Kick-off: six-axis arc welding robot

Our customers weld frames, tanks and box sections, and they want a floor-standing six-axis arm that carries a MIG torch to seams which are now welded by hand. We expect to build 300 a year.

What it must do
- Carry 6 kg at the tool face, with the centre of mass up to 200 mm ahead of that face and 50 mm off its axis.
- Reach 2000 mm from the base's turning axis to the wrist centre.
- Swing at least 150° either way at the base.
- Turn the three main axes at 140°/s or more, and the last axis at 1200°/s or more, for seams that turn sharp corners.
- Return to a taught point within ±0.1 mm.
- Survive a full-speed overrun of the base swing without damage to any main part.

Where it works
- Spatter, grinding dust and wash-down mist: IP54. Floors are rough concrete.
- The anchored stand must fit an 850 mm square pad.
- The front 400 mm of the arm, behind the wrist centre, may be no wider than 280 mm, so that it enters box sections.
- The torch's power cable must not catch on fixtures.
- Complete with stand, torch and full wire spool, it may weigh 470 kg, for a 500 kg hoist.

What it must fit
- A water-cooled 350 A torch with a 32 mm shank. Its cable is 22 mm in diameter, with a 25 mm rear fitting.
- 15 kg wire spools, 270 mm in diameter, with the standard ISO 544 bore.
- A 220 V three-phase supply, 3 kW.

We are a machine builder with a general machine shop and jobbing foundries nearby. This volume carries no permanent metal moulds, and fitters assemble each robot by hand with ordinary tools.

**Design reasoning**

**What 6 kg at two metres asks of the joints**

The worst static case is the arm stretched level. About the shoulder I estimate 43 kg of lower arm at 0.4 m, 37 kg of elbow at 0.85 m, 18 kg of forearm at 1.45 m, 4 kg of wrist at 1.9 m, 6 kg of feeder at 0.75 m and the payload at 2.17 m. That is 100 kg·m, or about 980 N·m. The same sum about the elbow gives about 280 N·m. With the wrist bent, the payload hangs 0.34 m from J5, and with the wrist's own weight it asks about 22 N·m of J4 and J5.

**A clear way for the torch cable**

The cable could hang outside the forearm, which makes a slim wrist, but its loop would catch on fixtures. I run it inside, so J4 and J6 must be hollow. The 25 mm rear fitting sets a 27 mm bore through J4, and the tool flange gets 45 mm. An endless rotary connector at the torch keeps J4 and J6 from winding the cable.

The bore must also run straight back past the elbow's drive. The elbow ring has a radius of 90 mm, and the wire feeder above it reaches 112 mm below the cable's line with its box and shelf, so the forearm line lies 220 mm above J3.

**Where the wire and its feeder ride**

A feeder on the floor would push wire through several metres of liner. Behind the elbow it has about 1.2 m of torch cable ahead of it. The spool could ride there too, but 20 kg at 0.771 m adds 150 N·m to the shoulder and uses nearly all its margin. It sits on the turret, with a loose conduit up to the feeder.

**Base and shoulder**

A J1 motor on the axis is simplest, but the harness would then wrap round the outside through 340°. I choose a hollow cycloidal reducer with the motor beside it. Gears of 22 and 66 teeth make 110:1 in all, so 162°/s needs 2980 rpm. A fixed steel tube leads the cables through the middle.

J2 has its 3 kW motor on the axis and a 102:1 reducer, good for 1150 N·m. J3 has 1.5 kW and 81:1, good for 410 N·m. Both reducers carry the arm on their own bearings, so the lower arm can be one-sided, with the harness clamped along its open face.

**Keeping weight out of the wrist**

Motors at the wrist would block the bore and load the elbow at full length. Both 200 W motors lie crosswise over the forearm's root, 276 and 345 mm behind J5, and belts run in the two tines. J4's 400 W motor lies beside its barrel and drives through a belt and a 50:1 hollow strain-wave unit, rated 66 N·m at the joint. J5 has an 80:1 unit, good for 34 N·m.

J6 cannot have such a unit: 1200°/s through 50:1 means 10,000 rpm. A 2.2:1 belt, a 1.5:1 bevel pair and a 17 to 87 tooth spur pair make 16.9:1, so 1333°/s needs 3750 rpm. This gives 9.5 N·m against the payload's 3 N·m.

The price is backlash, which must be set by hand. An eccentric sleeve sets the spur mesh and a shim sets the bevels. With 0.04 mm in each, the flange has 0.04/43.5 + 0.04/15/5.12 = 0.0014 rad of play, or about 0.1 mm at the wire, 74 mm off the axis.

**Iron below, aluminium above**

Welded links would need many joints and stress relief round the gear rooms. Sand castings suit 300 a year, with 3 mm of stock on machined faces. Base, turret and lower arm are ductile iron for stiffness. Elbow, neck, forearm, covers and wrist are A356, because J2 and J3 must lift them.

The lower arm is a cored box with an even 7.5 mm wall, so the metal feeds without thick patches; bosses need chills. Its slimmest section, about 160 x 60, has a modulus near 100 cm³. J2's peak of 3060 N·m would put only 30 MPa there, against some 120 MPa that notched ductile iron endures.

The pedestal is welded from plate and tube. Its deck is faced after welding, which gives the base a flat seat. On rough concrete the feet must be shimmed before they are anchored, or the bolts would bend it.

**Stopping a runaway base**

A rigid stop would pass the whole blow to the castings. I use a soft steel arm that bends and is then replaced. J1's peak is 1890 N·m, or 8.5 kN at the 222 mm stop radius, and the arm springs back from that. At about 14.5 kN it yields, and 12° of further travel (46 mm) absorbs some 670 J, and more as the steel hardens, against the estimated 750 J of the stretched robot.

**Leads that must twist**

The J1 leads lie in loops in the base, with at least a metre free, so they twist 170° per metre at most. Upper-arm leads end in coded plugs in a junction box at the elbow. Wrist leads pass J4 between a steel sleeve and the torch cable's acetal liner. They have less free length and need high-torsion cable. The liner has 4 mm of end float, as it outgrows the aluminium by 0.044 mm per kelvin.

Motors with brakes and encoders, reducers, bearings, belts, feed unit, connectors and torch are bought.

**Assembly and service**

The pedestal is anchored first. The J1 reducer goes into the turret, the turret onto the base, and both onto two deck pins. The J1 motor, the J2 drive and the lower arm follow. The elbow is built on a bench, then come neck, forearm and wrist. The J5 output screws are reached through holes in the near cheek, which are then plugged. Meshes are set before the belts and covers go on.

Covers, junction lid and feeder door open with the arm in place. The torch cable is drawn out forwards between the tines. Paired gauge holes at each joint recover the zeros after a motor or belt change.

**Check against the brief**

- Payload: met for holding it; a real cycle is to be tested. J2 has 1150 N·m against 980, J3 410 against 280, J4 66 and J5 34 against 22, J6 9.5 against 3.
- Reach: met. 170 + 771 + 1059 = 2000 mm to the wrist centre. A lower arm of 765 mm between its joints would miss by 6 mm, and the longer one adds only about 5 N·m at the shoulder.
- Base swing: met by the joint, ±170°; the buffers touch at about 171°. The welding lead, gas hose and water hoses come from the floor outside the base, so their slack is to be tested.
- Speeds: to be tested. The ratios give 162, 162 and 198°/s for the main axes and 1333°/s for J6, but all these motors then run above their rated speed, J1's at 2980 rpm against about 2000 (1500 W / 7.2 N·m). Their torque curves must be checked first.
- Repeatability: to be tested. J1's gear play alone is 0.08 mm at full reach and J6's adds 0.1 mm, which nearly fills the 0.2 mm band, so the reducers' lost motion must be added up before release.
- Overrun: not shown; the stop arm is used up. It takes some 670 J of the 750 before its steel hardens, and a drive that still pushes adds 1890 × 0.21 = 400 J, so a stronger arm or longer travel must be designed, then tested.
- IP54: to be tested, on the arm and its feeder box together. An open cut-out for the torch's hoses would miss it, plain grommets would leave 2 mm all round each 8 mm hose, and the door has a 2 mm gap along its hinge. So every lead and hose enters the box through a close-fitting grommet, and foam strips seal the door along both ends, the sill and the hinge.
- Stand: met, 756 mm over the feet. The anchors' hold, 73 mm from the pad's edge, is still to be calculated.
- Front width: met, 244 mm over the covers.
- Cable snagging: met for the power cable. The two water hoses still loop outside the wrist and need a guide, which isn't in the model yet.
- Mass: about 420 kg by estimate against 470, to be weighed.
- Torch and spool: met. The clamp's bush takes the 32 mm shank, the 27 mm bore passes the 25 mm fitting with 1 mm all round, and the 50 mm hub enters the spool's bore.
- Supply: 220 V suits the motors. They total 6.8 kW, so the 3 kW must be tested on a real cycle. Lifting the stretched arm at full speed takes 980 × 2.83 = 2.8 kW before losses, so the controller must cap the total.

Weak spots that stay open: while the water hoses are fitted, J4 and J6 together must stay within 210°, which the buyer has yet to accept. The J1 bearing sees an estimated 3.6 kN·m of tilt against its 3.92, to be recalculated from weighed parts. The J4 leads twist up to 340° per metre against a rating of 360, so their free length must be measured. The stretched arm's first natural frequency, about 6 Hz by estimate, may limit fast weaving; the buyer must name the weave rate.

design.py (build123d, millimetres) builds the pieces and their assembly, and ends with product, the parts list, where each made piece names the folder of its shop programs. Its other words: bodies: what moves as one, the first standing still; joins: how the copies of a body hold; joints: a tree, each at 0 in the pose drawn; couples: gears, screws, belts and cables; springs: their two ends; cables: drawn only; order: each copy with the way it comes from, and how far; show: about six seconds of the product at work; stands: false if it is held, hung or bolted down; mounted: what a wall, door or bench holds; yearly: how many are made in a year; spec: the ratings, loads, sizes and flows of such a product; drives: what moves each axis; tools: tool points with their payload; unit: two parts of one bought reducer or screw; tolerances: datums, sizes and fits that matter, by piece. Part 1 of 5:

FILE: design.py
"""Six-axis hollow-wrist arc welding robot, 6 kg, 2000 mm reach, on its pedestal with torch, feeder and spool."""
import functools
import math
from typing import NamedTuple

from build123d import *


# Links are drawn with X forward, Y to the motor side and Z up.
DECK = 170  # pedestal top above the floor
SHOULDER_X, SHOULDER_Z = 170, 490  # J2 from J1 and the deck
ARM_LENGTH = 771  # J2 to J3
ELBOW_RISE = 220  # J3 to the J4 line
FORE_LENGTH = 1036  # J3 to J5 along that line
ARM_LEAN, FORE_PITCH = 45.5, 1
STOCK = 3  # machining allowance on castings

ROBOT = Location((0, 0, DECK), (0, 0, -90))
ARM = ROBOT * Location((SHOULDER_X, 0, SHOULDER_Z), (0, -ARM_LEAN, 0))
UPPER = ARM * Location((0, 0, ARM_LENGTH), (0, ARM_LEAN - FORE_PITCH, 0)) * Pos(0, 0, ELBOW_RISE)
WRIST = UPPER * Pos(FORE_LENGTH, 0, 0)

# Metric screws: pitch, clearance hole, head diameter, key size.
METRIC = {3: (0.5, 3.4, 5.5, 2.5), 4: (0.7, 4.5, 7, 3), 5: (0.8, 5.5, 8.5, 4), 6: (1, 6.6, 10, 5), 8: (1.25, 9, 13, 6),
          10: (1.5, 11, 16, 8), 12: (1.75, 13.5, 18, 10), 16: (2, 18, 24, 14)}
DRILL_POINT, JIG_POINT = 0.182, 0.3  # height of a 140 and a 118 degree point per mm of diameter
GLAND_PITCH = 1.5  # cable glands, M20 to M32
CUT, KEEP = Mode.SUBTRACT, Mode.INTERSECT
CENTRE = [(0, 0)]


# ---------------------------------------------------------------- sketching and features
def along_x(y=0, z=0):
    return Plane((0, y, z), x_dir=(0, 1, 0), z_dir=(1, 0, 0))


def along_y(x=0, z=0):
    """An axis across the robot. Its second coordinate runs down."""
    return Plane((x, 0, z), x_dir=(1, 0, 0), z_dir=(0, 1, 0))


def along_z(x=0, y=0):
    return Plane((x, y, 0))


X, Y, Z = along_x(), along_y(), along_z()


def polar(r, angle):
    return r * math.cos(math.radians(angle)), r * math.sin(math.radians(angle))


def circle_of(count, diameter, start=0):
    return [polar(diameter / 2, start + 360 * k / count) for k in range(count)]


def grid(us, vs):
    return [(u, v) for u in us for v in vs]


def side_on(points):
    """(x, z) points as coordinates of the axis Y."""
    return [(x, -z) for x, z in points]


def rounded(points):
    """A face through corners (u, v) or (u, v, radius)."""
    corners, turns = [Vector(*p[:2]) for p in points], []
    for k, p in enumerate(points):
        here = corners[k]
        a, b = (corners[k - 1] - here).normalized(), (corners[(k + 1) % len(points)] - here).normalized()
        r, half = p[2] if len(p) > 2 else 0, math.radians(a.get_angle(b)) / 2
        turns.append([here + a * (r / math.tan(half)), here + (a + b).normalized() * (r / math.sin(half) - r), here + b * (r / math.tan(half))] if r else [here])
    return joined(turns)


def wrapped(circles, inset=0):
    """A face whose edge runs anticlockwise round circles (u, v, radius); a negative radius is a hollow."""
    circles, normals, turns = [(Vector(u, v), r - inset) for u, v, r in circles], [], []
    for (a, ra), (b, rb) in zip(circles, circles[1:] + circles[:1]):
        normals.append(math.degrees(math.atan2((b - a).Y, (b - a).X) - math.acos((ra - rb) / (b - a).length)))
    for k, (c, r) in enumerate(circles):
        first = normals[k - 1]
        sweep = (normals[k] - first) % 360 - 360 * (r < 0)
        turns.append([c + Vector(*polar(r, first + sweep * t)) for t in (0, 0.5, 1)])
    return joined(turns)


def joined(turns):
    edges = []
    for turn, following in zip(turns, turns[1:] + turns[:1]):
        if len(turn) == 3:
            edges.append(Edge.make_three_point_arc(*turn))
        if (turn[-1] - following[0]).length > 1e-6:
            edges.append(Edge.make_line(turn[-1], following[0]))
    return Face(Wire(edges))


def oblong(u0, v0, u1, v1, r=0):
    return rounded([(u0, v0, r), (u1, v0, r), (u1, v1, r), (u0, v1, r)])


def disc(d, u=0, v=0):
    return Face(Wire.make_circle(d / 2, Plane((u, v, 0))))


def slot(u0, v0, u1, v1, width):
    return wrapped([(u0, v0, width / 2), (u1, v1, width / 2)])


def level(axis, at):
    """The sketch plane square to "x" (y, z), "y" (x, z) or "z" (x, y)."""
    return {"x": Plane.YZ.offset(at), "y": Plane.XZ.offset(-at), "z": Plane.XY.offset(at)}[axis]


def prism(axis, sketch, a, b):
    return Solid.extrude(level(axis, a) * sketch, Vector(*[(b - a) * (axis == k) for k in "xyz"]))


def slab(axis, sketch, a, b, mode=Mode.ADD):
    """Extrudes a sketch along x, y or z from a to b."""
    extrude(level(axis, a) * sketch, amount=b - a, dir=[axis == k for k in "xyz"], mode=mode)


def block(xs, ys, zs, r=0, mode=Mode.ADD):
    """A box with all its edges rounded."""
    box = prism("z", oblong(xs[0], ys[0], xs[1], ys[1]), *zs)
    add(box.fillet(r, box.edges()) if r else box, mode=mode)


def rod(axis, d, a, b, mode=Mode.ADD, at=CENTRE):
    """Round bosses or bores along an axis from a to b."""
    with Locations(*[axis.location * Pos(u, v, (a + b) / 2) for u, v in at]):
        Cylinder(d / 2, abs(b - a), mode=mode)


def spun(axis, profile):
    return Solid.revolve(axis.location * (Plane.XZ * rounded(profile)), 360, Axis(axis.origin, axis.z_dir))


def spin(axis, profile, mode=Mode.ADD):
    """Revolves a profile of (radius, level[, corner radius]) about an axis."""
    revolve(axis.location * (Plane.XZ * rounded(profile)), Axis(axis.origin, axis.z_dir), mode=mode)


def facets(points, mode=Mode.ADD):
    """A wedge or gusset with flat faces through its corner points."""
    corners, sides = [Vector(*p) for p in points], {}
    for i, a in enumerate(corners):
        for j, b in enumerate(corners[:i]):
            for c in corners[:j]:
                normal = (b - a).cross(c - a)
                heights = [normal.dot(p - a) for p in corners]
                if normal.length > 1 and (max(heights) < 1e-3 or min(heights) > -1e-3):
                    sides[tuple(k for k, h in enumerate(heights) if abs(h) < 1e-3)] = normal
    faces = []
    for members, normal in sides.items():
        plane = Plane(sum((corners[k] for k in members), Vector()) / len(members), z_dir=normal)
        turn = lambda p: math.atan2((p - plane.origin).dot(plane.y_dir), (p - plane.origin).dot(plane.x_dir))
        faces.append(Face(Wire.make_polygon(sorted((corners[k] for k in members), key=turn))))
    add(Solid(Shell(faces)).fix(), mode=mode)


def blend(part, where, radius):
    """Rounds the edges that a test on their middle point picks."""
    fillet([e for e in part.edges() if where(e @ 0.5)], radius)


def on(place, feature):
    """The same feature on an axis that has been moved."""
    place = place.location if isinstance(place, Plane) else place
    return feature._replace(axis=Plane(place * feature.axis.location))


def upright(feature):
    """The same feature in a round piece's own frame."""
    return feature._replace(axis=Z)


class Bore(NamedTuple):
    """A machined round from level mouth to level floor. core: already open; spigot: left standing; fit: a seat, with its lead-in."""
    axis: Plane
    d: float
    mouth: float
    floor: float
    core: float = 0
    fit: bool = False
    spigot: float = 0

    def solids(self):
        r, up, inner = self.d / 2, math.copysign(1, self.mouth - self.floor), self.spigot / 2
        rim = [(r, self.mouth - up * LEAD), (r + LEAD, self.mouth)] if self.fit else [(r, self.mouth)]
        return [spun(self.axis, [(inner, self.floor), (r, self.floor), *rim, (inner, self.mouth)])]


class Flat(NamedTuple):
    """A milled rectangle (u0, v0, u1, v1) with the cutter's radius in its corners."""
    axis: Plane
    area: tuple
    mouth: float
    floor: float
    r: float = 10

    def solids(self):
        return [Solid.extrude(self.axis.offset(self.floor) * oblong(*self.area, self.r), self.axis.z_dir * (self.mouth - self.floor))]


class Holes(NamedTuple):
    """kind: drill, spot (flat-bottomed), tap or ream. Blind ones end in the drill's point. sink: (diameter, level) of a counterbore."""
    axis: Plane
    at: list
    d: float
    mouth: float
    floor: float
    kind: str = "drill"
    blind: bool = False
    sink: tuple = None
    point: float = DRILL_POINT

    @property
    def up(self):
        return math.copysign(1, self.mouth - self.floor)

    @property
    def pitch(self):
        return METRIC.get(self.d, [GLAND_PITCH])[0]

    @property
    def pilot(self):
        """Diameter and end of the drilled hole."""
        if self.kind == "tap":
            return round(self.d - self.pitch, 2), self.floor - self.up * 2 * self.pitch * self.blind
        if self.kind == "ream":
            return round(self.d - 0.15, 2), self.floor - self.up * self.blind
        return self.d, self.floor

    def solids(self):
        r, (pilot, end) = self.d / 2, self.pilot
        pilot = self.d if self.kind == "ream" else pilot
        profile = [(0, self.mouth)] + ([(self.sink[0] / 2, self.mouth), (self.sink[0] / 2, self.sink[1]), (r, self.sink[1])] if self.sink else [(r, self.mouth)])
        profile += [(r, self.floor), (pilot / 2, self.floor), (pilot / 2, end)] if self.kind == "tap" and self.blind else [(r, end)]
        profile += [(0, end - self.up * pilot * self.point * self.blind)]
        hole = spun(Z, profile)
        return [hole.moved(self.axis.location * Pos(u, v)) for u, v in self.at]

    def threads(self):
        ends = lambda u, v: [tuple(self.axis.from_local_coords((u, v, w))) for w in (self.mouth, self.floor)]
        return [{"male": False, "d": self.d, "pitch": self.pitch, **dict(zip(("from", "to"), ends(u, v)))} for u, v in self.at if self.kind == "tap"]


class Screws(NamedTuple):
    """A set of cap screws: their heads bear at level head, and their thread begins at level face."""
    axis: Plane
    at: list
    m: int
    length: int
    head: float
    face: float

    @property
    def up(self):
        return math.copysign(1, self.head - self.face)

    def tapped(self, through=None):
        tip = self.head - self.up * (self.length + 2 * METRIC[self.m][0])
        return Holes(self.axis, self.at, self.m, self.face, tip if through is None else through, "tap", through is None)

    def clear(self, top=None, to=None):
        """Their clearance holes, counterbored from the level top."""
        sink = None if top is None else (METRIC[self.m][2] + 1 + (self.m > 10), self.head)
        return Holes(self.axis, self.at, METRIC[self.m][1], self.head if top is None else top, self.face if to is None else to, sink=sink)

    def clear_from_behind(self):
        return Holes(self.axis, self.at, METRIC[self.m][1], self.face, self.head)

    def spot_faces(self, d):
        """Seats for their heads in a cast face."""
        return Holes(self.axis, self.at, d, self.head + self.up * (STOCK + 1), self.head, "spot")

    def places(self):
        return [self.axis.location * Pos(u, v, self.head) * Rot(0 if self.up > 0 else 180, 0, 0) for u, v in self.at]


class Dowel(NamedTuple):
    """A pin, half on each side of the level face."""
    axis: Plane
    at: list
    d: int
    length: int
    face: float

    def hole(self, side):
        return Holes(self.axis, self.at, self.d, self.face, self.face + side * (self.length / 2 + 1), "ream", True)

    def places(self):
        return [self.axis.location * Pos(u, v, self.face - self.length / 2) for u, v in self.at]


class DiamondPin(Dowel):
    """A shouldered locating pin: its thinner shank is pressed in below the face, and the floor of the hole over its head keeps it there."""
    STEP = 2

    def hole(self, side):
        hole = super().hole(side)
        return hole._replace(d=self.d - self.STEP) if side < 0 else hole._replace(floor=self.face + self.length / 2 - LEAD)  # reamed as far as the lands reach; the drill goes 0.2 past the tip


def zero_hole(axis, at, angle, r, depth=6, skin=1):
    """One of two radial holes, on either side of a joint, that the pins of a setting gauge enter when the joint stands at its mastering angle. skin: of a casting."""
    radial = axis.from_local_coords(polar(1, angle)) - axis.origin
    return Holes(Plane(axis.offset(at).origin, z_dir=radial), CENTRE, 4, r + skin, r - depth, "ream", True, point=JIG_POINT)


GASKET_SHEET, GASKET_T = 1.2, 1  # NBR of 50 Shore A, as cut and as squeezed
LEAD = 0.8  # lead-in chamfer of the seats
EDGE_BREAK = 0.5  # on the edges round the faced pads of base, turret, lower arm, elbow and belt covers, and round the deck; too small to draw
GRIP = 0.02  # a ball bearing's housing is this much under size (N7), its journal half as much over (k5)


def machine(cuts):
    """Takes seats, flats and holes out of the part that is being built."""
    if cuts:
        add([solid for cut in cuts for solid in cut.solids()], mode=CUT)


def machined(blank, cuts):
    with BuildPart() as piece:
        add(blank)
        machine(cuts)
    return piece.part


def turned(profile, cuts=()):
    with BuildPart() as piece:
        spin(Z, profile)
        machine(cuts)
    return piece.part


def plate(sketch, thickness, cuts=(), windows=()):
    with BuildPart() as piece:
        extrude(sketch, thickness, dir=(0, 0, 1))
        for window in windows:
            extrude(window, thickness, dir=(0, 0, 1), mode=CUT)
        machine(cuts)
    return piece.part


# ---------------------------------------------------------------- axes and the screw circles on them (levels run along each axis)
J2, J3_ON_ARM, J3, J5 = along_y(SHOULDER_X, SHOULDER_Z), along_y(0, ARM_LENGTH), along_y(0, -ELBOW_RISE), along_y(FORE_LENGTH, 0)

LUG_TOP, LUG_REACH, LUG_WIDTH, LUG_HOLES = 30, 276, 96, (160, 190)
FOOT_SCREWS = Screws(Z, grid((-LUG_HOLES[0], LUG_HOLES[0]), (-LUG_HOLES[1], LUG_HOLES[1])), 16, 40, 20, 0)
FOOT_SPARES = FOOT_SCREWS._replace(at=[(v, u) for u, v in FOOT_SCREWS.at])
FOOT_DOWEL = Dowel(Z, grid((-180, 180), (-180, 180)), 12, 32, 0)  # a hole in each lug; pins stand in two opposite ones

# J1: hollow cycloidal reducer of the 120C size, which bears 3920 N m of tilt against 3590 at full reach and peak J2 torque
J1_SEAT, J1_CASE_FACE, J1_TOP, J1_CARRIER_D, J1_CASE_D, J1_TUBE_D = 113, 165, 188, 170, 214, 65
J1_MODULE, J1_PINION_TEETH, J1_GEAR_TEETH, J1_GEAR_FACE, J1_GEAR_WIDTH = 2.5, 22, 66, 196, 22
J1_MOTOR_AT, J1_MOTOR_FACE = polar(J1_MODULE * (J1_PINION_TEETH + J1_GEAR_TEETH) / 2, 225), 252
J1_MOTOR = along_z(*J1_MOTOR_AT)
J1_CARRIER_SCREWS = Screws(Z, circle_of(9, 124), 12, 40, 93, J1_SEAT)
J1_CASE_SCREWS = Screws(Z, circle_of(14, 233, 6), 10, 40, 141, J1_CASE_FACE)
J1_GEAR_SCREWS = Screws(Z, circle_of(6, 90), 6, 25, 211, J1_GEAR_FACE)
J1_DOWEL = DiamondPin(Z, [polar(72, 20)], 8, 16, J1_SEAT)
J1_MOTOR_SCREWS = Screws(J1_MOTOR, circle_of(4, 145), 8, 25, J1_MOTOR_FACE + 12, J1_MOTOR_FACE)
J1_DRAIN = polar(43, 255)  # grease leaves through the carrier, inside its face ring

# J2: cycloidal reducer of the 125N size
J2_CASE_FACE, J2_OUTPUT_FACE, J2_PILOT_D, J2_PLATE_FACE, J2_MOTOR_FACE, J2_MOTOR_TURN = -110, -164, 182, -62, -42, -16
J2_CASE_SCREWS = Screws(Y, circle_of(16, 200, 11.25), 10, 35, -127, J2_CASE_FACE)
J2_OUTPUT_SCREWS = Screws(Y, circle_of(12, 124), 12, 40, -184, J2_OUTPUT_FACE)
J2_DOWEL = DiamondPin(Y, [polar(78, 15)], 10, 20, J2_OUTPUT_FACE)
J2_PLATE_SCREWS = Screws(Y, circle_of(4, 206, J2_MOTOR_TURN), 8, 25, -51, J2_PLATE_FACE)
J2_MOTOR_SCREWS = Screws(Y, circle_of(4, 200, J2_MOTOR_TURN + 45), 12, 100, 40, J2_MOTOR_FACE)

# J3: cycloidal reducer of the 42N size
J3_CASE_FACE, J3_OUTPUT_FACE, J3_PILOT_D, J3_MOTOR_FACE = -98, -140, 130, -20
J3_CASE_SCREWS = Screws(Y, circle_of(12, 145, 15), 6, 25, -111, J3_CASE_FACE)
J3_OUTPUT_SCREWS = Screws(Y, circle_of(9, 84), 10, 35, -158, J3_OUTPUT_FACE)
J3_DOWEL = DiamondPin(Y, [polar(54, 20)], 8, 16, J3_OUTPUT_FACE)
J3_MOTOR_SCREWS = Screws(Y, circle_of(4, 145, 45), 8, 25, J3_MOTOR_FACE + 12, J3_MOTOR_FACE)

# J4: large-bore strain-wave unit of size 32, belt-driven. The torch cable runs alone in a liner, and the wrist's leads between that and a sleeve
J4_CASE_FACE, J4_OUTPUT_FACE, J4_CASE_D, J4_OUTPUT_D, J4_INPUT_FACE, J4_INPUT_D, J4_HOLLOW = 330, 370, 142, 110, 298, 56, 48
J4_SLEEVE_D, J4_SLEEVE_WALL, J4_SLEEVE_SPAN, LINER_D, LINER_SPAN, J4_BORE = 46, 1, (91, 398), 30, (84.5, 580), 27
LINER_FLOAT = 4  # free at its rear end: it outgrows the forearm by 0.044 a kelvin, 2.6 at 60 K
J4_MOTOR, J4_MOTOR_FACE, J4_LID_FACE, J4_BEARING_AT = along_x(119.1, 0), 138, 102, 128  # for a belt of 385
J4_TENSION, NUT_PLATE_FACE = 1.25, 130  # the motor slides so far each way in its slotted pilot
J4_CASE_SCREWS = Screws(X, circle_of(12, 130, 15), 6, 35, 354, J4_CASE_FACE)
J4_INPUT_SCREWS = Screws(X, circle_of(6, 72), 4, 12, J4_INPUT_FACE - 6, J4_INPUT_FACE)
J4_OUTPUT_SCREWS = Screws(X, circle_of(6, 96, 20) + circle_of(6, 96, 40), 5, 20, 382, J4_OUTPUT_FACE)
J4_MOTOR_SCREWS = Screws(J4_MOTOR, circle_of(4, 70, 45), 5, 20, J4_MOTOR_FACE + 7, NUT_PLATE_FACE)
BUSH_SCREWS = Screws(X, circle_of(3, 66, 50), 4, 8, J4_LID_FACE - 8, J4_LID_FACE - 3)
J4_LID_SCREWS = Screws(X, [polar(79, a) for a in (70, 145, 215, 290)] + grid([140], (-40, 40)), 4, 12, J4_LID_FACE - 3, J4_LID_FACE)
ROOT_FACE = 560  # where the neck meets the forearm
ROOT_SCREWS = Screws(X, circle_of(6, 96), 8, 50, 592, ROOT_FACE)
ROOT_DOWEL = DiamondPin(X, [polar(70, 270)], 6, 16, ROOT_FACE)

# J5: strain-wave unit of size 20 in the far tine; J6: belt, bevel pair and ring gear on the near side
TINE_RIM, TINE_FLOOR, TINE_INSIDE, MOTOR_PAD, MOTOR_PLATE_T = 102, 86, 80, 81, 5
J5_MOTOR_X, J6_MOTOR_X, WRIST_MOTOR_Z = 690.8, 760.2, 58  # for belts of 800 and 725
J5_CASE_FACE, J5_OUTPUT_FACE, J5_CASE_D, J5_OUTPUT_D = -66, -42, 90, 70
J5_CASE_SCREWS = Screws(Y, circle_of(12, 83, 15), 3, 20, -80, J5_CASE_FACE)
J5_OUTPUT_SCREWS = Screws(Y, circle_of(16, 62, 11.25), 3, 16, -32, J5_OUTPUT_FACE)
CARTRIDGE_PAD, CARTRIDGE_FACE, CARTRIDGE_D, CHEEK_FACE = 87.5, 88, 72, 78  # a shim between the first two sets the bevel pinion
CHEEK_BEARING = (35, 47, 7)  # 6807: pressed into the cheek, and free to slide on the cartridge
CARTRIDGE_SCREWS = Screws(Y, circle_of(6, 84), 4, 10, CARTRIDGE_FACE + 3, CARTRIDGE_PAD)
J6_MODULE, J6_PINION_TEETH, J6_GEAR_TEETH, BEVEL_TEETH = 1, 17, 87, (20, 30)
J6_PINION_Y, J6_SLEEVE_D, J6_BORE = J6_MODULE * (J6_PINION_TEETH + J6_GEAR_TEETH) / 2, 34, 45
SLEEVE_THROW = 0.4  # the pinion's sleeve is eccentric: 15 degrees each way move the spur mesh by 0.1
J6_PINION, J6_SLEEVE = along_z(0, J6_PINION_Y), along_z(SLEEVE_THROW, J6_PINION_Y)
WRIST_FACE, J6_HOUSING_FACE, J6_RETAINER_FACE, FLANGE_FACE, J6_GEAR_TOP, J6_BEARING_TOP = -104, -118, -130, -140, -90, -110
J6_HOUSING_SCREWS = Screws(Z, [p for k, p in enumerate(circle_of(12, 102)) if k != 3], 4, 30, J6_RETAINER_FACE + 5, WRIST_FACE)
J6_LOBE_SCREWS = Screws(Z, grid((-20, 20), [69]), 4, 20, J6_HOUSING_FACE, WRIST_FACE)
J6_GEAR_SCREWS = Screws(Z, circle_of(6, 60), 4, 20, -96, J6_BEARING_TOP)
TOOL_SCREWS = Screws(Z, circle_of(8, 56, 22.5), 4, 16, -149, FLANGE_FACE)  # tool flange: 62 h7 spigot, 8 x M4 on 56, one 4 H7 pin
TOOL_SPIGOT, TOOL_DOWEL = 62, Dowel(Z, [polar(27.5, 0)], 4, 12, FLANGE_FACE)
PLATE_SCREWS = Screws(Z, grid((-39, 39), (-20, 20)), 4, 12, MOTOR_PLATE_T, 0)
WRIST_MOTOR_SCREWS = Screws(Z, circle_of(4, 70, 45), 5, 12, -7, 0)  # 60 frame: 50 pilot, M5 on 70
J5_MOTOR = Plane((J5_MOTOR_X, -MOTOR_PAD, WRIST_MOTOR_Z), x_dir=(1, 0, 0), z_dir=(0, -1, 0))
J6_MOTOR = Plane((J6_MOTOR_X, MOTOR_PAD, WRIST_MOTOR_Z), x_dir=(1, 0, 0), z_dir=(0, 1, 0))


# ---------------------------------------------------------------- base
BASE_R, BASE_HEIGHT, BASE_WALL, BOX_END, BOX_HALF, BOX_TOP = 185, 162, 12, -392, 112, 136
PANEL_T = 4
PANEL_SCREWS = Screws(X, grid((-103, 0, 103), (17, 131)), 5, 12, BOX_END - GASKET_T - PANEL_T, BOX_END)
# The J1 stop is an arm that bends, bolted and dowelled to the rear box. It springs back from the drive's 8.5 kN and yields at 14.5 to 19 kN,
# so that 12 degrees of overrun take the 750 J of the stretched robot at full speed, and it is then renewed
J1_STOP_R, STOP_PAD, STOP_ARM_T, STOP_FOOT_X, STOP_TAPER_END, STOP_ROOT_WIDTH, STOP_NOSE_WIDTH = 222, BOX_TOP + 3, 20, -362, -275, 32, 22
STOP_SCREWS = Screws(Z, grid([STOP_FOOT_X], (-24, 24)), 10, 25, STOP_PAD + 10, STOP_PAD)
STOP_DOWEL = Dowel(Z, grid([STOP_FOOT_X], (-55, 55)), 16, 32, STOP_PAD)
BOX_CEILING, DRAIN_Z = 123, 103
J1_OUTLET = Holes(along_y(J1_DRAIN[0], DRAIN_Z), CENTRE, 12, -BASE_R - 1, -BASE_R + 17, "tap", True)  # grease out, below the reducer
BASE_ZERO = zero_hole(Z, 148, 270, BASE_R - 0.5)


@functools.cache
def base_casting():
    with BuildPart() as base:
        spin(Z, [(0, -STOCK), (BASE_R + 2, -STOCK), (BASE_R - 1, BASE_HEIGHT, 3), (0, BASE_HEIGHT)])
        block((BOX_END - STOCK + 6, -120), (-BOX_HALF, BOX_HALF), (12, BOX_TOP), 10)
        slab("x", oblong(-BOX_HALF - 1, 8, BOX_HALF + 1, BOX_TOP + 5, 10), BOX_END - STOCK, BOX_END + 70)
        half = LUG_WIDTH / 2
        for angle in (45, 135, 225, 315):
            turn = Rot(0, 0, angle)
            slab("z", turn * rounded([(150, -half), (LUG_REACH - 16, -half, 12), (LUG_REACH, 18 - half, 12), (LUG_REACH, half - 18, 12), (LUG_REACH - 16, half, 12), (150, half)]), -STOCK, LUG_TOP)
            for edge in (-half + 1, half - 10):
                add(turn * prism("y", rounded([(165, 20), (240, 20), (240, LUG_TOP + 1, 3), (176, 66, 3), (165, 66)]), edge, edge + 9))
        inside = BASE_R - BASE_WALL
        spin(Z, [(0, -9), (inside - 12, -9), (inside - 12, 14, 4), (inside, 22, 6), (inside - 1, 99, 8), (90, 99, 6), (82, 93 - STOCK, 4), (0, 93 - STOCK)], CUT)
        spin(Z, [(0, J1_SEAT + STOCK), (84, J1_SEAT + STOCK), (84, J1_SEAT + 6), (96, J1_SEAT + 6, 3), (102, J1_SEAT, 4), (inside - 1, J1_SEAT, 8), (inside - 1, 170), (0, 170)], CUT)
        rod(Z, J1_TUBE_D - 2 * STOCK, 0, BASE_HEIGHT, CUT)
        block((BOX_END - 20, -192), (-95, 95), (25, BOX_CEILING), 8, CUT)
        slab("x", oblong(-70, 27, 70, 88, 14), -220, -140, CUT)  # cable way
        rod(J1_OUTLET.axis, 24, -inside - 4, -84)
    return base.part


BASE_CUTS = [
    Flat(Z, (-240, -240, 240, 240), -STOCK - 1, 0),
    Bore(Z, 152, 93 - STOCK - 1, 93, core=54),
    J1_CARRIER_SCREWS.clear(to=J1_SEAT + STOCK),
    Bore(Z, J1_CARRIER_D, J1_SEAT + 6, J1_SEAT, core=54, fit=True),
    Bore(Z, J1_TUBE_D, J1_SEAT, 89, core=J1_TUBE_D - 2 * STOCK, fit=True),
    J1_DOWEL.hole(-1),
    FOOT_SCREWS.clear(LUG_TOP), FOOT_SPARES.clear(LUG_TOP),
    Holes(Z, FOOT_DOWEL.at, FOOT_DOWEL.d, 0, LUG_TOP, "ream"),
    Flat(Z, (STOP_FOOT_X - 24, -78, STOP_FOOT_X + 52, 78), STOP_PAD + STOCK, STOP_PAD),
    STOP_SCREWS.tapped(through=BOX_CEILING), Holes(Z, STOP_DOWEL.at, STOP_DOWEL.d, STOP_PAD, BOX_CEILING, "ream"),
    Holes(Z, [J1_DRAIN], 10, J1_SEAT, DRAIN_Z - 2, blind=True),
    J1_OUTLET, Holes(J1_OUTLET.axis, CENTRE, 10, J1_OUTLET.floor, J1_DRAIN[1], blind=True), BASE_ZERO,
    Flat(X, (-125, -4, 125, 153), BOX_END - STOCK - 1, BOX_END),
    PANEL_SCREWS.tapped(),
]


def make_base():
    return machined(base_casting(), BASE_CUTS)


# ---------------------------------------------------------------- turret
SKIRT_R, SKIRT_TOP, DRUM_R, DRUM_TOP, RING_R, POCKET_R, CHAMBER_TOP = 206, 195, 185, 250, 129, 118, 228
PAD_FACE, SPOOL_PAD, TOWER_AT, TOWER_R, TOWER_TOP = 112, 148, (-152, 52), 56, 330
SPOOL_X, SPOOL_Z, SPOOL_SLOPE, SPOOL_REACH = -174, 474, 56, 226  # the spool's axis, and the arm that leads up to it
SPOOL_ARM = Plane((SPOOL_X, 0, SPOOL_Z), x_dir=(-polar(1, SPOOL_SLOPE)[0], 0, polar(1, SPOOL_SLOPE)[1]), z_dir=(0, 1, 0))
SPOOL_ARM_SCREWS = Screws(SPOOL_ARM, grid((16 - SPOOL_REACH, 58 - SPOOL_REACH), [0]), 8, 50, SPOOL_PAD + 30, SPOOL_PAD)
TOWER_SCREWS = Screws(along_z(*TOWER_AT), circle_of(3, 2 * TOWER_R - 12, 60), 4, 10, TOWER_TOP + 2, TOWER_TOP)
PAD_HOLES = side_on([(77, 303), (47, 265), (15, 303), (-16, 265)])
J1_INLET = (-33, 88)
J1_PLUG = Holes(along_y(J1_INLET[0], 262), CENTRE, 10, PAD_FACE + STOCK, PAD_FACE - 12, "tap", True, (16, PAD_FACE))  # grease in, above the gears
RING_PLUG = Holes(Z, [(SHOULDER_X - 6, -40)], 10, SHOULDER_Z + RING_R + 3, SHOULDER_Z + POCKET_R - 2, "tap")
J2_PLUG = Holes(along_x(-76, SHOULDER_Z), CENTRE, 10, SHOULDER_X - RING_R, SHOULDER_X - RING_R + 13, "tap", True)  # grease out
J2_PLATE_SEAT, O_GROOVE, O_WIDTH = 120, 1.6, 2.7  # glands squeeze a 2 mm cord by 20%
HOOD_D, HOOD_FOOT, HARNESS_TOP = 80, CHAMBER_TOP + 12, 284  # the hood that closes the J1 tube and turns the harness with the turret
BOND_SCREW = Screws(Z, [(-80, 34)], 6, 12, DRUM_TOP + 2, DRUM_TOP)  # the turret's own earth point
STOP_PIN_D, STOP_PIN_SPAN = 28, (J1_CASE_FACE - 20, J1_CASE_FACE + 26)
TURRET_ZEROS = [zero_hole(Z, 180, 270, SKIRT_R), zero_hole(J2, -102, 0, RING_R)]  # J1 straight ahead; J2 with the arm upright


@functools.cache
def turret_casting():
    low = J1_CASE_FACE - STOCK
    with BuildPart() as turret:
        spin(Z, [(0, low), (SKIRT_R, low), (SKIRT_R - 1, SKIRT_TOP, 5), (DRUM_R + 2, SKIRT_TOP + 2, 6), (DRUM_R, DRUM_TOP, 14), (0, DRUM_TOP)])
        # the shoulder ring, and the pylon that it stands on
        pylon = wrapped([(SHOULDER_X, SHOULDER_Z, RING_R), (66, 236, 20), (163, 208, 22), (260, 264, -74)])
        with BuildPart() as shoulder:
            slab("y", pylon, J2_CASE_FACE - STOCK, 0)
            blend(shoulder, lambda p: abs(p.Y) < 0.01, 4)
        facets([(209, -4, 364), (221, -4, 334), (158, 130, 190), (140, 122, 253), (128, 94, 346), (174, -4, 235), (176, 62, 215), (92, 112, 240), (92, 102, 350), (92, 30, 385), (92, -4, 400), (92, -4, 235)])
        facets([(220, -108, 324), (214, -9, 192), (214, 9, 192), (180, 12, 192), (184, 16, 274), (150, -95, 240)])
        slab("z", rounded([(170, -26), (J1_STOP_R + 12, -26, 3), (J1_STOP_R + 26, -12, 3), (J1_STOP_R + 26, 12, 3), (J1_STOP_R + 12, 26, 3), (170, 26)]), low, SKIRT_TOP + 3)
        # the side wall with its accessory pad, and the spool arm's boss
        slab("y", rounded([(97, 240), (97, 368, 10), (40, 424, 10), (-42, 364, 30), (-112, 324, 8), (-112, 240)]), 91, 105)
        slab("x", rounded([(-5, 240), (100, 240), (100, 366), (50, 366), (40, 410), (-5, 410)]), 78, 94)
        slab("y", oblong(-54, 244, 90, 317, 4), 100, PAD_FACE + STOCK)
        slab("y", rounded([(-48, 240), (-48, 276, 8), (-36, 299, 8), (-74, 354, 8), (-104, 336, 8), (-76, 290, 20), (-76, 240)]), 96, SPOOL_PAD + STOCK)
        rod(along_z(*J1_INLET), 22, 240, 274)
        # the box and the capped tower at the back, and the lifting lug on top
        block((-280, -140), (-12, 110), (176, 272), 10)
        rod(along_z(*TOWER_AT), 2 * TOWER_R, 240, TOWER_TOP + STOCK)
        slab("y", rounded([(212, 600), (212, 662, 4), (146, 662, 6), (118, 600)]), -72, -52)
        for x in (138, 198):
            slab("x", rounded([(-60, 605), (-60, 640), (-14, 612), (-14, 605)]), x, x + 10)
        rod(Z, 22, SHOULDER_Z + RING_R - 4, RING_PLUG.mouth, at=RING_PLUG.at)
        rod(J1_MOTOR, 170, 236, J1_MOTOR_FACE + STOCK)
        # pockets: the motor's, the gear room, and those that keep the walls even
        spin(J2, [(0, J2_PLATE_FACE + STOCK), (POCKET_R, J2_PLATE_FACE + STOCK), (POCKET_R, 130), (0, 130)], CUT)
        spin(J2, [(0, -120), (J2_PILOT_D / 2 - STOCK, -120), (J2_PILOT_D / 2 - STOCK, -84 - STOCK), (57, -84 - STOCK), (57, -50), (0, -50)], CUT)
        spin(Z, [(0, 150), (J1_CASE_D / 2 - STOCK, 150), (J1_CASE_D / 2 - STOCK, CHAMBER_TOP, 8), (HOOD_D / 2 - STOCK, CHAMBER_TOP), (HOOD_D / 2 - STOCK, 260), (0, 260)], CUT)
        with BuildPart(mode=CUT):
            spin(Z, [(128, 150), (172, 150), (171, DRUM_TOP - 15, 8), (122, DRUM_TOP - 15, 6), (122, 200, 6), (128, 192, 6)])
            rod(J1_MOTOR, 136, 180, 260, CUT)
            with PolarLocations(150, 6, 15):
                Box(80, 12, 600, mode=CUT)
        rod(J1_MOTOR, 104, 192, 270, CUT)
        slab("y", rounded([(66, 256, 8), (166, 256, 8), (204, 338, 8), (130, 352, 40), (62, 392, 6)]), -125, -15, CUT)
        facets([(168, 8, 228), (140, 92, 220), (126, 104, 228), (106, 98, 228), (106, 8, 228), (106, 8, 362), (106, 26, 360), (106, 84, 338), (122, 82, 336), (130, 104, 256), (186, 8, 346), (192, 8, 320)], CUT)
        block((-268, -202), (0, 98), (150, 260), 8, CUT)
        rod(along_z(*TOWER_AT), 2 * TOWER_R - 26, DRUM_TOP - 2, 350, CUT)
        rod(along_x(TOWER_AT[1], 290), 36, -130, -80, CUT)
    return turret.part


TURRET_CUTS = [
    Flat(Z, (-218, -218, 260, 218), J1_CASE_FACE - STOCK - 1, J1_CASE_FACE),
    Bore(Z, J1_CASE_D, J1_CASE_FACE, J1_TOP + 2, core=J1_CASE_D - 2 * STOCK, fit=True),
    Bore(Z, 85, CHAMBER_TOP, HOOD_FOOT + 2, core=HOOD_D - 2 * STOCK, fit=True),
    Bore(Z, HOOD_D, HOOD_FOOT + 2, J1_MOTOR_FACE + STOCK + 1, core=HOOD_D - 2 * STOCK, fit=True),
    J1_CASE_SCREWS.tapped(),
    Bore(along_z(J1_STOP_R), STOP_PIN_D, J1_CASE_FACE, STOP_PIN_SPAN[1], fit=True),
    Holes(along_z(J1_STOP_R), CENTRE, 8, STOP_PIN_SPAN[1], SKIRT_TOP + 3),  # for a drift
    Holes(Z, [J1_INLET], 8, CHAMBER_TOP, J1_PLUG.axis.origin.Z + 4, blind=True),
    Bore(J1_MOTOR, 172, J1_MOTOR_FACE + STOCK + 1, J1_MOTOR_FACE, core=100),
    Bore(J1_MOTOR, 110, J1_MOTOR_FACE, J1_MOTOR_FACE - 7, core=104, fit=True),
    Bore(J1_MOTOR, 30, J1_GEAR_FACE, J1_TOP + 1),  # 3.5 clear of the pinion's screw
    J1_MOTOR_SCREWS.tapped(), BOND_SCREW.tapped(),
    Bore(along_z(*TOWER_AT), 2 * TOWER_R + 4, TOWER_TOP + STOCK + 1, TOWER_TOP, core=80),
    TOWER_SCREWS.tapped(),
    Flat(Y, (20, -630, 310, -254), J2_CASE_FACE - STOCK - 1, J2_CASE_FACE),
    Bore(J2, J2_PILOT_D, J2_CASE_FACE, -84, core=110, fit=True),
    on(Pos(SHOULDER_X, 0, SHOULDER_Z), J2_CASE_SCREWS).tapped(),
    Bore(J2, 2 * POCKET_R - 2, J2_PLATE_FACE + STOCK + 1, J2_PLATE_FACE, core=110),
    Bore(J2, J2_PLATE_SEAT, J2_PLATE_FACE, -88, core=114, fit=True),
    Bore(J2, J2_PLATE_SEAT + 2 * O_GROOVE, J2_PLATE_FACE, J2_PLATE_FACE - O_WIDTH, core=J2_PLATE_SEAT, fit=True),
    J2_PLUG, Holes(J2_PLUG.axis, CENTRE, 6, J2_PLUG.floor, SHOULDER_X - 56),
    on(Pos(SHOULDER_X, 0, SHOULDER_Z), J2_PLATE_SCREWS).tapped(),
    Flat(Y, (-35, -330, 104, -252), PAD_FACE + STOCK + 1, PAD_FACE),
    Holes(Y, PAD_HOLES, 8, PAD_FACE, PAD_FACE - 14, "tap", True),
    J1_PLUG, Holes(J1_PLUG.axis, CENTRE, 6, J1_PLUG.floor, J1_INLET[1], blind=True),
    Flat(Y, (-118, -366, -22, -252), SPOOL_PAD + STOCK + 1, SPOOL_PAD),
    SPOOL_ARM_SCREWS.tapped(),
    Holes(Y, side_on([(192, 645), (156, 645)]), 12, -52, -72),
    RING_PLUG, *TURRET_ZEROS,
]


def make_turret():
    return machined(turret_casting(), TURRET_CUTS)


# ---------------------------------------------------------------- lower arm
HUB_R, HEAD_R, HUB_FACE, HEAD_FACE = 110, 80, -140, -120
ARM_SIDE = [(0, 0, HUB_R - 1), (1590, 290, -1502), (0, ARM_LENGTH, HEAD_R - 1), (-1590, 290, -1502)]
ARM_INNER = [(-143, -130), (-143, 135, 300), (-127, 270, 1200), (-122, 860)]
ARM_OUTER = [(-184, 860), (-184, 640, 1500), (-200, 300, 1200), (-232, 90, 500), (-232, -130)]
ARM_EDGE_R = 17
ARM_WALL, ARM_HOLLOW = 7.5, (118, 682)  # the beam's wall, and the heights between which it is cored
SADDLES, SADDLE_HOLES = [(250, -212), (560, -192)], 40  # height and face of the harness saddles
ARM_BOSSES = [(62, 160, -114), (59, 672, -102), (0, 645, -102)]
CLAMP_SCREWS = [Screws(Y, side_on(grid((-SADDLE_HOLES, SADDLE_HOLES), [z])), 6, 16, y - 3, y) for z, y in SADDLES]
ARM_BOND = Screws(along_y(44, 470), CENTRE, 6, 12, -198, -196)  # earth point
ARM_ZEROS = [zero_hole(Y, -150, 0, HUB_R), zero_hole(J3_ON_ARM, -131, 180, HEAD_R)]


def arm_core():
    """The beam's hollow. It follows the outside at an even wall."""
    side_view = rounded(ARM_INNER + ARM_OUTER)
    with BuildPart() as core:
        slab("y", wrapped(ARM_SIDE, ARM_WALL), -240, -110)
        slab("x", Face(side_view.outer_wire().offset_2d(-ARM_WALL)), -120, 120, KEEP)
        slab("z", oblong(-120, -240, 120, -110), *ARM_HOLLOW, KEEP)
        blend(core, lambda p: ARM_HOLLOW[0] + 1 < p.Z < ARM_HOLLOW[1] - 1 and abs(p.X) > 60, ARM_EDGE_R - ARM_WALL)
    return core.part


@functools.cache
def arm_casting():
    with BuildPart() as arm:
        slab("y", wrapped(ARM_SIDE), -240, -110)
        slab("x", rounded(ARM_INNER + ARM_OUTER), -120, 120, KEEP)
        blend(arm, lambda p: all(abs(p.Y - (a + b) / 2) > 12 for a, b in [arm_faces(p.Z)]) and (abs(p.X) > 70 or not -100 < p.Z < 830), ARM_EDGE_R)
        spin(Y, [(0, -175), (HUB_R - 4, -175), (HUB_R, -166), (HUB_R, HUB_FACE + STOCK), (0, HUB_FACE + STOCK)])
        spin(J3_ON_ARM, [(0, -150), (HEAD_R - 4, -150), (HEAD_R, -143), (HEAD_R, HEAD_FACE + STOCK), (0, HEAD_FACE + STOCK)])
        add(arm_core(), mode=CUT)
        for x, z, tip in ARM_BOSSES:
            rod(along_y(x, z), 26, arm_faces(z)[0] - 5, tip + STOCK)
        for (z, face), screws in zip(SADDLES, CLAMP_SCREWS):
            rod(Y, 20, face - STOCK, face + 24, at=screws.at)
            slab("y", oblong(-SADDLE_HOLES - 11, z - 11, SADDLE_HOLES + 11, z + 11, 5), face - STOCK, face + 9)
        rod(ARM_BOND.axis, 20, ARM_BOND.face - STOCK, ARM_BOND.face + 22)
        for z in (170, 410, 620):  # core holes
            rod(along_y(0, z), 44, -240, -170, CUT)
        spin(Y, [(0, -240), (82, -240), (78, -184 - STOCK, 3), (0, -184 - STOCK)], CUT)
        spin(J3_ON_ARM, [(0, -200), (59, -200), (56, -158 - STOCK, 3), (0, -158 - STOCK)], CUT)
        rod(Y, J2_PILOT_D - 2 * STOCK, J2_OUTPUT_FACE + STOCK, -130, CUT)
        rod(J3_ON_ARM, J3_PILOT_D - 2 * STOCK, J3_OUTPUT_FACE + STOCK, -110, CUT)
    return arm.part


def arm_faces(z):
    """Where the arm's inner and outer faces lie at a height."""
    def across(line):
        (y0, z0, *_), (y1, z1, *_) = next((a, b) for a, b in zip(line, line[1:]) if min(a[1], b[1]) <= z <= max(a[1], b[1]))
        return y0 + (y1 - y0) * (z - z0) / (z1 - z0)
    return across(ARM_INNER), across(ARM_OUTER)


HEAD = Pos(0, 0, ARM_LENGTH)
ARM_PLUGS = [Holes(Y, CENTRE, 10, -184, J2_OUTPUT_FACE, "tap"), Holes(J3_ON_ARM, CENTRE, 10, -158, J3_OUTPUT_FACE, "tap")]

ARM_CUTS = [
    Bore(Y, 2 * HUB_R + 4, HUB_FACE + STOCK + 1, HUB_FACE, core=170),
    Bore(Y, J2_PILOT_D, HUB_FACE, J2_OUTPUT_FACE, fit=True),
    J2_DOWEL.hole(-1),
    Bore(J3_ON_ARM, 2 * HEAD_R + 4, HEAD_FACE + STOCK + 1, HEAD_FACE, core=120),
    Bore(J3_ON_ARM, J3_PILOT_D, HEAD_FACE, J3_OUTPUT_FACE, fit=True),
    on(HEAD, J3_DOWEL).hole(-1),
    *[Bore(along_y(x, z), 34, tip + STOCK + 1, tip) for x, z, tip in ARM_BOSSES],
    *[Holes(along_y(x, z), CENTRE, 10, tip, tip - 16, "tap", True) for x, z, tip in ARM_BOSSES],
    Bore(Y, 148, -188, -184), J2_OUTPUT_SCREWS.clear(),
    Bore(J3_ON_ARM, 104, -162, -158), on(HEAD, J3_OUTPUT_SCREWS).clear(), *ARM_PLUGS,
    *[cut for s in CLAMP_SCREWS for cut in (Flat(Y, (-56, s.at[0][1] - 14, 56, s.at[0][1] + 14), s.face - STOCK - 1, s.face, 5), s.tapped())],
    Bore(ARM_BOND.axis, 26, ARM_BOND.face - STOCK - 1, ARM_BOND.face), ARM_BOND.tapped(), *ARM_ZEROS,
]


def make_lower_arm():
    return machined(arm_casting(), ARM_CUTS)


# ---------------------------------------------------------------- elbow
BARREL_R, BARREL_END, ELBOW_RING_R, JUNCTION_FACE, LEDGE_TOP = 86, 350, 90, 110, -112
JUNCTION, ENTRY_FACE, ENTRY_Z = (155, -131, 303, -41), -68, -92
JUNCTION_ROOM, JUNCTION_FLOOR, JUNCTION_WINDOW = (168, -121, 290, -51), 52, (172, -121, 243, -51)  # the window leads on to the trunks' room
# The lid closes metal to metal, and squeezes a foam gasket by a third in a rebate, which takes 100 N
JUNCTION_LID_T, FOAM_SHEET, REBATE = 3, 3, Flat(Y, (163, 46, 295, 126), JUNCTION_FACE, JUNCTION_FACE - 2)


def gland_hole(axis, m, outside, inside):
    """A cable gland's thread, and the spot face for its sealing ring."""
    return Holes(axis, CENTRE, m, outside, inside, "tap", sink=(m + 10, outside + math.copysign(2, inside - outside)))


TRUNK_GLAND, SIGNAL_GLAND = gland_hole(along_y(187, ENTRY_Z), 32, ENTRY_FACE, -52), gland_hole(along_y(224, ENTRY_Z), 20, ENTRY_FACE, -52)
REAR_GLAND, LOWER_GLAND = gland_hole(along_x(85, -86), 32, JUNCTION[0], 168), gland_hole(along_z(188, 86), 25, JUNCTION[1], JUNCTION_ROOM[1] + 2)  # it runs out past the room's rounded corner
SOCKET_PLATE_SCREWS = Screws(Y, side_on(grid([255], (-106, -74))), 4, 10, JUNCTION_FLOOR + 2, JUNCTION_FLOOR)
JUNCTION_SCREWS = Screws(Y, side_on(grid((161, 297), (-125, -47))), 4, 12, JUNCTION_FACE + JUNCTION_LID_T, JUNCTION_FACE)
SHELF_SCREWS = Screws(Z, grid((42, 70), (-30, 56)), 8, 25, LEDGE_TOP + 10, LEDGE_TOP)
BARREL_PADS, BARREL_PAD_TOP = (172, 236), 90
CLIP_SCREW = Screws(Z, [(BARREL_PADS[1], -20)], 6, 12, BARREL_PAD_TOP + 3, BARREL_PAD_TOP)
J3_PLUG = Holes(along_x(-60, -ELBOW_RISE), CENTRE, 10, -ELBOW_RING_R, -61, "tap")  # grease out
ELBOW_BOND = Screws(Y, side_on([(130, -72)]), 6, 12, J3_CASE_FACE - 2, J3_CASE_FACE)  # earth point
ELBOW_ZEROS = [zero_hole(J3, -88, 180, ELBOW_RING_R), zero_hole(X, BARREL_END - 8, 180, BARREL_R)]  # J3 square, J4 level
KNEE = Pos(0, 0, -ELBOW_RISE)


def belt_case():
    return wrapped([(0, 0, BARREL_R), (98, -77, -30), (143, -44, 3), (155, -32, 3), (155, 32, 3), (143, 44, 3), (98, 77, -30)])


@functools.cache
def elbow_casting():
    with BuildPart() as elbow:
        spin(X, [(0, 120), (BARREL_R - 1, 120), (BARREL_R - 1, 300), (BARREL_R, 310), (BARREL_R, BARREL_END + STOCK), (0, BARREL_END + STOCK)])
        slab("x", belt_case(), J4_LID_FACE - STOCK, J4_MOTOR_FACE - 1)
        slab("x", oblong(88, -32, 152, 32, 6), NUT_PLATE_FACE, J4_MOTOR_FACE + STOCK)
        # the web down to the J3 ring, its front rib, and the ledge for the feeder's shelf
        web = wrapped([(0, -ELBOW_RISE, ELBOW_RING_R), (130, -226, -36), (118, -160, 22), (136, -62, 14), (118, -62, 14), (84, -96, -19), (10, -145, 28)])
        slab("y", web, J3_CASE_FACE - STOCK, J3_MOTOR_FACE + STOCK)
        slab("y", rounded([(290, -50), (282, -78, 40), (232, -154, 60), (84, -262), (70, -200), (135, -123), (240, -123), (240, -50)]), -67, -55)
        block((112, 250), (-62, 60), (-130, -40), 8)
        slab("y", oblong(163, ENTRY_Z - 24, 243, ENTRY_Z + 24, 12), ENTRY_FACE, -55)
        slab("y", oblong(*JUNCTION, 6), 38, JUNCTION_FACE + STOCK)
        slab("z", oblong(26, -60, 125, 84, 8), LEDGE_TOP - 22, LEDGE_TOP + STOCK)
        slab("y", oblong(-2, -342, 26, -300, 5), -76, -50)
        for x in BARREL_PADS:
            slab("x", rounded([(-34, 70), (-30, BARREL_PAD_TOP, 2), (30, BARREL_PAD_TOP, 2), (34, 70)]), x - 9, x + 9)
        # rooms: barrel, belt case, junction box, J3 gear room
        spin(X, [(0, 120), (35.5, 120), (35.5, 143), (BARREL_R - 10, 143, 6), (BARREL_R - 10, 296, 6), (57, 308), (57, J4_CASE_FACE + STOCK), (68, J4_CASE_FACE + STOCK), (68, 360), (0, 360)], CUT)
        slab("x", wrapped([(0, 0, 72), (98, -62, -29), (141, -24, 9), (141, 24, 9), (98, 62, -29)]), 90, J4_BEARING_AT - 1, CUT)
        slab("y", oblong(*JUNCTION_ROOM, 10), JUNCTION_FLOOR, 125, CUT)
        block((150, JUNCTION_WINDOW[2]), (-52, 44), JUNCTION_WINDOW[1::2], 6, CUT)
        slab("y", oblong(*JUNCTION_WINDOW, 6), 30, JUNCTION_FLOOR, CUT)
        spin(J3, [(0, -110), (62, -110), (62, -44, 6), (20, -44), (20, -10), (0, -10)], CUT)
        slab("y", rounded([(86, -188, 5), (128, -172, 8), (128, -120, 8), (104, -120, 8), (92, -140, 10), (40, -140, 3)]), -110, -32, CUT)
    return elbow.part


ELBOW_CUTS = [
    Bore(X, 2 * BARREL_R + 4, BARREL_END + STOCK + 1, BARREL_END, core=130),
    Bore(X, J4_CASE_D, BARREL_END, J4_CASE_FACE, core=110, fit=True),
    J4_CASE_SCREWS.tapped(),
    Flat(X, (-100, -98, 170, 98), J4_LID_FACE - STOCK - 1, J4_LID_FACE),
    Bore(X, 78 - GRIP, J4_BEARING_AT - 1, J4_BEARING_AT + 11, core=71, fit=True),
    Flat(J4_MOTOR, (-31, -31, 31, 31), J4_BEARING_AT - 2, NUT_PLATE_FACE, 6),
    *[Bore(along_x(J4_MOTOR.origin.Y + shift), 50 + 0.05, NUT_PLATE_FACE, J4_MOTOR_FACE + STOCK + 1, fit=True) for shift in (-J4_TENSION, J4_TENSION)],
    J4_LID_SCREWS.tapped(),
    Holes(J4_MOTOR, J4_MOTOR_SCREWS.at, 8, NUT_PLATE_FACE, J4_MOTOR_FACE + STOCK),
    Flat(Y, (J4_MOTOR_FACE, -40, J4_MOTOR_FACE + 17, 40), 158, 87, 8),  # the motor's seat
    TRUNK_GLAND, SIGNAL_GLAND, REAR_GLAND, LOWER_GLAND, *ELBOW_ZEROS,
    Flat(Y, (-102, 36, 162, 322), J3_CASE_FACE - STOCK - 1, J3_CASE_FACE),
    Bore(J3, J3_PILOT_D, J3_CASE_FACE, -78, core=124, fit=True),
    on(KNEE, J3_CASE_SCREWS).tapped(), ELBOW_BOND.tapped(),
    Holes(Y, side_on([(12, -328)]), 10, -76, -50, "tap"),
    Bore(J3, 168, J3_MOTOR_FACE + STOCK + 1, J3_MOTOR_FACE, core=36),
    Bore(J3, 110, J3_MOTOR_FACE, -26, core=36, fit=True),
    Bore(J3, 47, -26, -36, core=40, fit=True),
    on(KNEE, J3_MOTOR_SCREWS).tapped(), J3_PLUG,
    Flat(Y, (145, 31, 313, 141), JUNCTION_FACE + STOCK + 1, JUNCTION_FACE),
    REBATE, JUNCTION_SCREWS.tapped(), SOCKET_PLATE_SCREWS.tapped(),
    Flat(Z, (-20, -110, 86, 96), LEDGE_TOP + STOCK + 1, LEDGE_TOP),
    SHELF_SCREWS.tapped(),
    CLIP_SCREW._replace(at=grid(BARREL_PADS, (-20, 20))).tapped(),
]


def make_elbow():
    return machined(elbow_casting(), ELBOW_CUTS)


# ---------------------------------------------------------------- neck, forearm and belt covers
NECK_START, NECK_R, ROOT_R, NECK_CORE = BARREL_END + 2, 66, 80, J4_SLEEVE_D - 2 * STOCK
NECK_ZERO = zero_hole(X, NECK_START + 8, 180, BARREL_R - 1)


@functools.cache
def neck_casting():
    wall, seat_end = J4_OUTPUT_SCREWS.head + STOCK, J4_SLEEVE_SPAN[1]
    with BuildPart() as neck:
        spin(X, [(NECK_CORE / 2, J4_OUTPUT_FACE - STOCK), (52, J4_OUTPUT_FACE - STOCK), (52, 364), (73, 364, 2), (73, NECK_START - STOCK), (BARREL_R - 1, NECK_START - STOCK), (BARREL_R - 1, 374, 10),
                 (NECK_R + 2, 396, 30), (NECK_R, 526, 14), (ROOT_R, 540, 6), (ROOT_R, ROOT_FACE + STOCK), (30, ROOT_FACE + STOCK), (30, 540, 3), (NECK_R - 8, 538, 6), (NECK_R - 8, wall, 3),
                 (31, wall, 3), (31, seat_end + 14, 2), (26, seat_end + 14, 2), (NECK_CORE / 2, seat_end, 8)])
        rib = rounded([(24, 60), (11, 68, 10), (9, 77, 3), (-9, 77, 3), (-11, 68, 10), (-24, 60)])
        add([Rot(angle, 0, 0) * prism("x", rib, 376, 544) for angle in range(0, 360, 90)])
    return neck.part


NECK_CUTS = [
    Bore(X, 2 * BARREL_R + 4, NECK_START - STOCK - 1, NECK_START, core=140),
    Bore(X, J4_OUTPUT_D, 364, J4_OUTPUT_FACE, core=NECK_CORE, fit=True),
    Bore(X, J4_SLEEVE_D + 0.05, J4_OUTPUT_FACE, J4_SLEEVE_SPAN[1], core=NECK_CORE, fit=True),
    Bore(X, J4_SLEEVE_D - 2.5, J4_SLEEVE_SPAN[1], J4_SLEEVE_SPAN[1] + 8, core=NECK_CORE),  # a shoulder that covers the sleeve's edge
    J4_OUTPUT_SCREWS.clear_from_behind(), NECK_ZERO,
    Bore(X, 2 * ROOT_R + 4, ROOT_FACE + STOCK + 1, ROOT_FACE, core=56),
    Bore(X, 66, ROOT_FACE, ROOT_FACE - 5, core=60, fit=True),
    ROOT_SCREWS.tapped(through=538), ROOT_DOWEL.hole(-1),
    Holes(X, J4_OUTPUT_SCREWS.at, 13.5, ROOT_FACE, 537),  # lets the spot facer and the driver reach the J4 screws
    J4_OUTPUT_SCREWS.spot_faces(13),
]


def make_neck():
    return machined(neck_casting(), NECK_CUTS)


TINE_R, COVER_HEIGHT, COVER_WALL, BOX_FRONT = 63, 19, 5, 804
COVER_LIP, LIP_CHAMFER, SCALLOP_FLOOR = 6, 0.5, 9  # the low rim round a belt cover, its broken edge, and the hollows in which its screws lie
TINE = [(FORE_LENGTH, 0, TINE_R), (994, 163, -100), (786, 72, 30), (660, 86, 15), (598, 62, 14), (598, 28, 14), (762, -186, -200), (956, -68, -35)]
COVER_SCREWS_AT = [(1006, 57), (782, 95), (591.5, 65.5), (593, 22.5), (759, 20.5), (981.5, -35), (1091, -13)]
COVER_SCREWS = Screws(Z, COVER_SCREWS_AT, 4, 16, 6, -GASKET_T)
NEAR_COVER = Plane((0, TINE_RIM + GASKET_T, 0), x_dir=(1, 0, 0), z_dir=(0, 1, 0))
FAR_COVER = Plane((0, -TINE_RIM - GASKET_T, 0), x_dir=(1, 0, 0), z_dir=(0, -1, 0))
NEAR_COVER_SCREWS, FAR_COVER_SCREWS = COVER_SCREWS._replace(at=side_on(COVER_SCREWS_AT)), COVER_SCREWS
FOREARM_BOND = Screws(X, [(0, 23)], 6, 12, ROOT_FACE - 6, ROOT_FACE - 4)  # earth point
LEAD_WAYS = Holes(X, [polar(48, a) for a in (40, 80, 100, 140)], 12, ROOT_FACE, ROOT_SCREWS.head + 4)  # for the wrist motors' leads
PLUG_WINDOWS = [(640, 706, 1), (746, 790, -1)]  # under the covers, behind each motor: from, to and side
FOREARM_ZERO = zero_hole(J5, -63.5, 0, 56)  # J5 with the flange down
BOX_PLUGS = [p for p in ROOT_SCREWS.at if p[1] > 1]


@functools.cache
def belt_room():
    """The room inside a tine's rim, with the screw bosses standing in it."""
    return (wrapped(TINE, 6) - [disc(11, *p) for p in COVER_SCREWS_AT]).faces().sort_by(SortBy.AREA)[-1]


@functools.cache
def forearm_casting():
    with BuildPart() as forearm:
        slab("y", wrapped(TINE), -TINE_RIM - STOCK, TINE_RIM + STOCK)
        slab("z", rounded([(BOX_FRONT, -TINE_INSIDE, 14), (1200, -TINE_INSIDE), (1200, TINE_INSIDE), (BOX_FRONT, TINE_INSIDE, 14)]), -100, 120, CUT)
        spin(X, [(0, ROOT_FACE - 4 - STOCK), (36, ROOT_FACE - 4 - STOCK), (36, ROOT_FACE - STOCK), (ROOT_R, ROOT_FACE - STOCK), (ROOT_R, 582, 8), (66, 589, 20), (0, 589)])
        web = rounded([(566, -42), (625, -42, 120), (715, -27, 400), (800, -23, 400), (915, -26, 8), (915, 4, 8), (800, 22), (566, 22)])
        with BuildPart():
            slab("y", web, -82, 82)
            slab("z", rounded([(570, 60), (596, 84), (930, 84), (930, -84), (596, -84), (570, -60)]), -50, 30, KEEP)
            slab("y", oblong(560, -50, 930, 30), -67, 67, CUT)
        spin(J5, [(0, -84), (TINE_R - 3, -84), (TINE_R - 3, -70, 2), (56, -68), (56, -59, 3), (0, -59)])
        slab("y", belt_room(), TINE_FLOOR, 120, CUT)
        slab("y", belt_room(), -120, -TINE_FLOOR, CUT)
        rod(J5, 98, 84, CARTRIDGE_FACE + STOCK)
        slab("y", rounded([(592, 21, 5), (BOX_FRONT - 9, 21, 5), (BOX_FRONT - 9, 93, 8), (660, 94, 10), (592, 68, 5)]), -69, 69, CUT)  # motor box
        rod(X, 18, 585, ROOT_SCREWS.head + STOCK, at=ROOT_SCREWS.at)
        for x, side in ((J6_MOTOR_X, 1), (J5_MOTOR_X, -1)):
            slab("y", oblong(x - 33, WRIST_MOTOR_Z - 31.5, x + 33, WRIST_MOTOR_Z + 31.5, 4), side * 60, side * 95, CUT)
        for a, b, side in PLUG_WINDOWS:
            slab("y", oblong(a, WRIST_MOTOR_Z - 22, b, WRIST_MOTOR_Z + 22, 10), side * 60, side * 95, CUT)
        rod(X, J4_BORE - 4, 540, 600, CUT)
        rod(X, 16, BOX_FRONT - 14, BOX_FRONT + 4, CUT, at=BOX_PLUGS)  # driver's way
        rod(J5, CARTRIDGE_D - 2 * STOCK, 70, 100, CUT)
        spin(J5, [(0, -100), (J5_CASE_D / 2 - STOCK, -100), (J5_CASE_D / 2 - STOCK, J5_CASE_FACE - STOCK), (33, J5_CASE_FACE - STOCK), (33, -50), (0, -50)], CUT)
    return forearm.part


TIP = Pos(FORE_LENGTH, 0, 0)
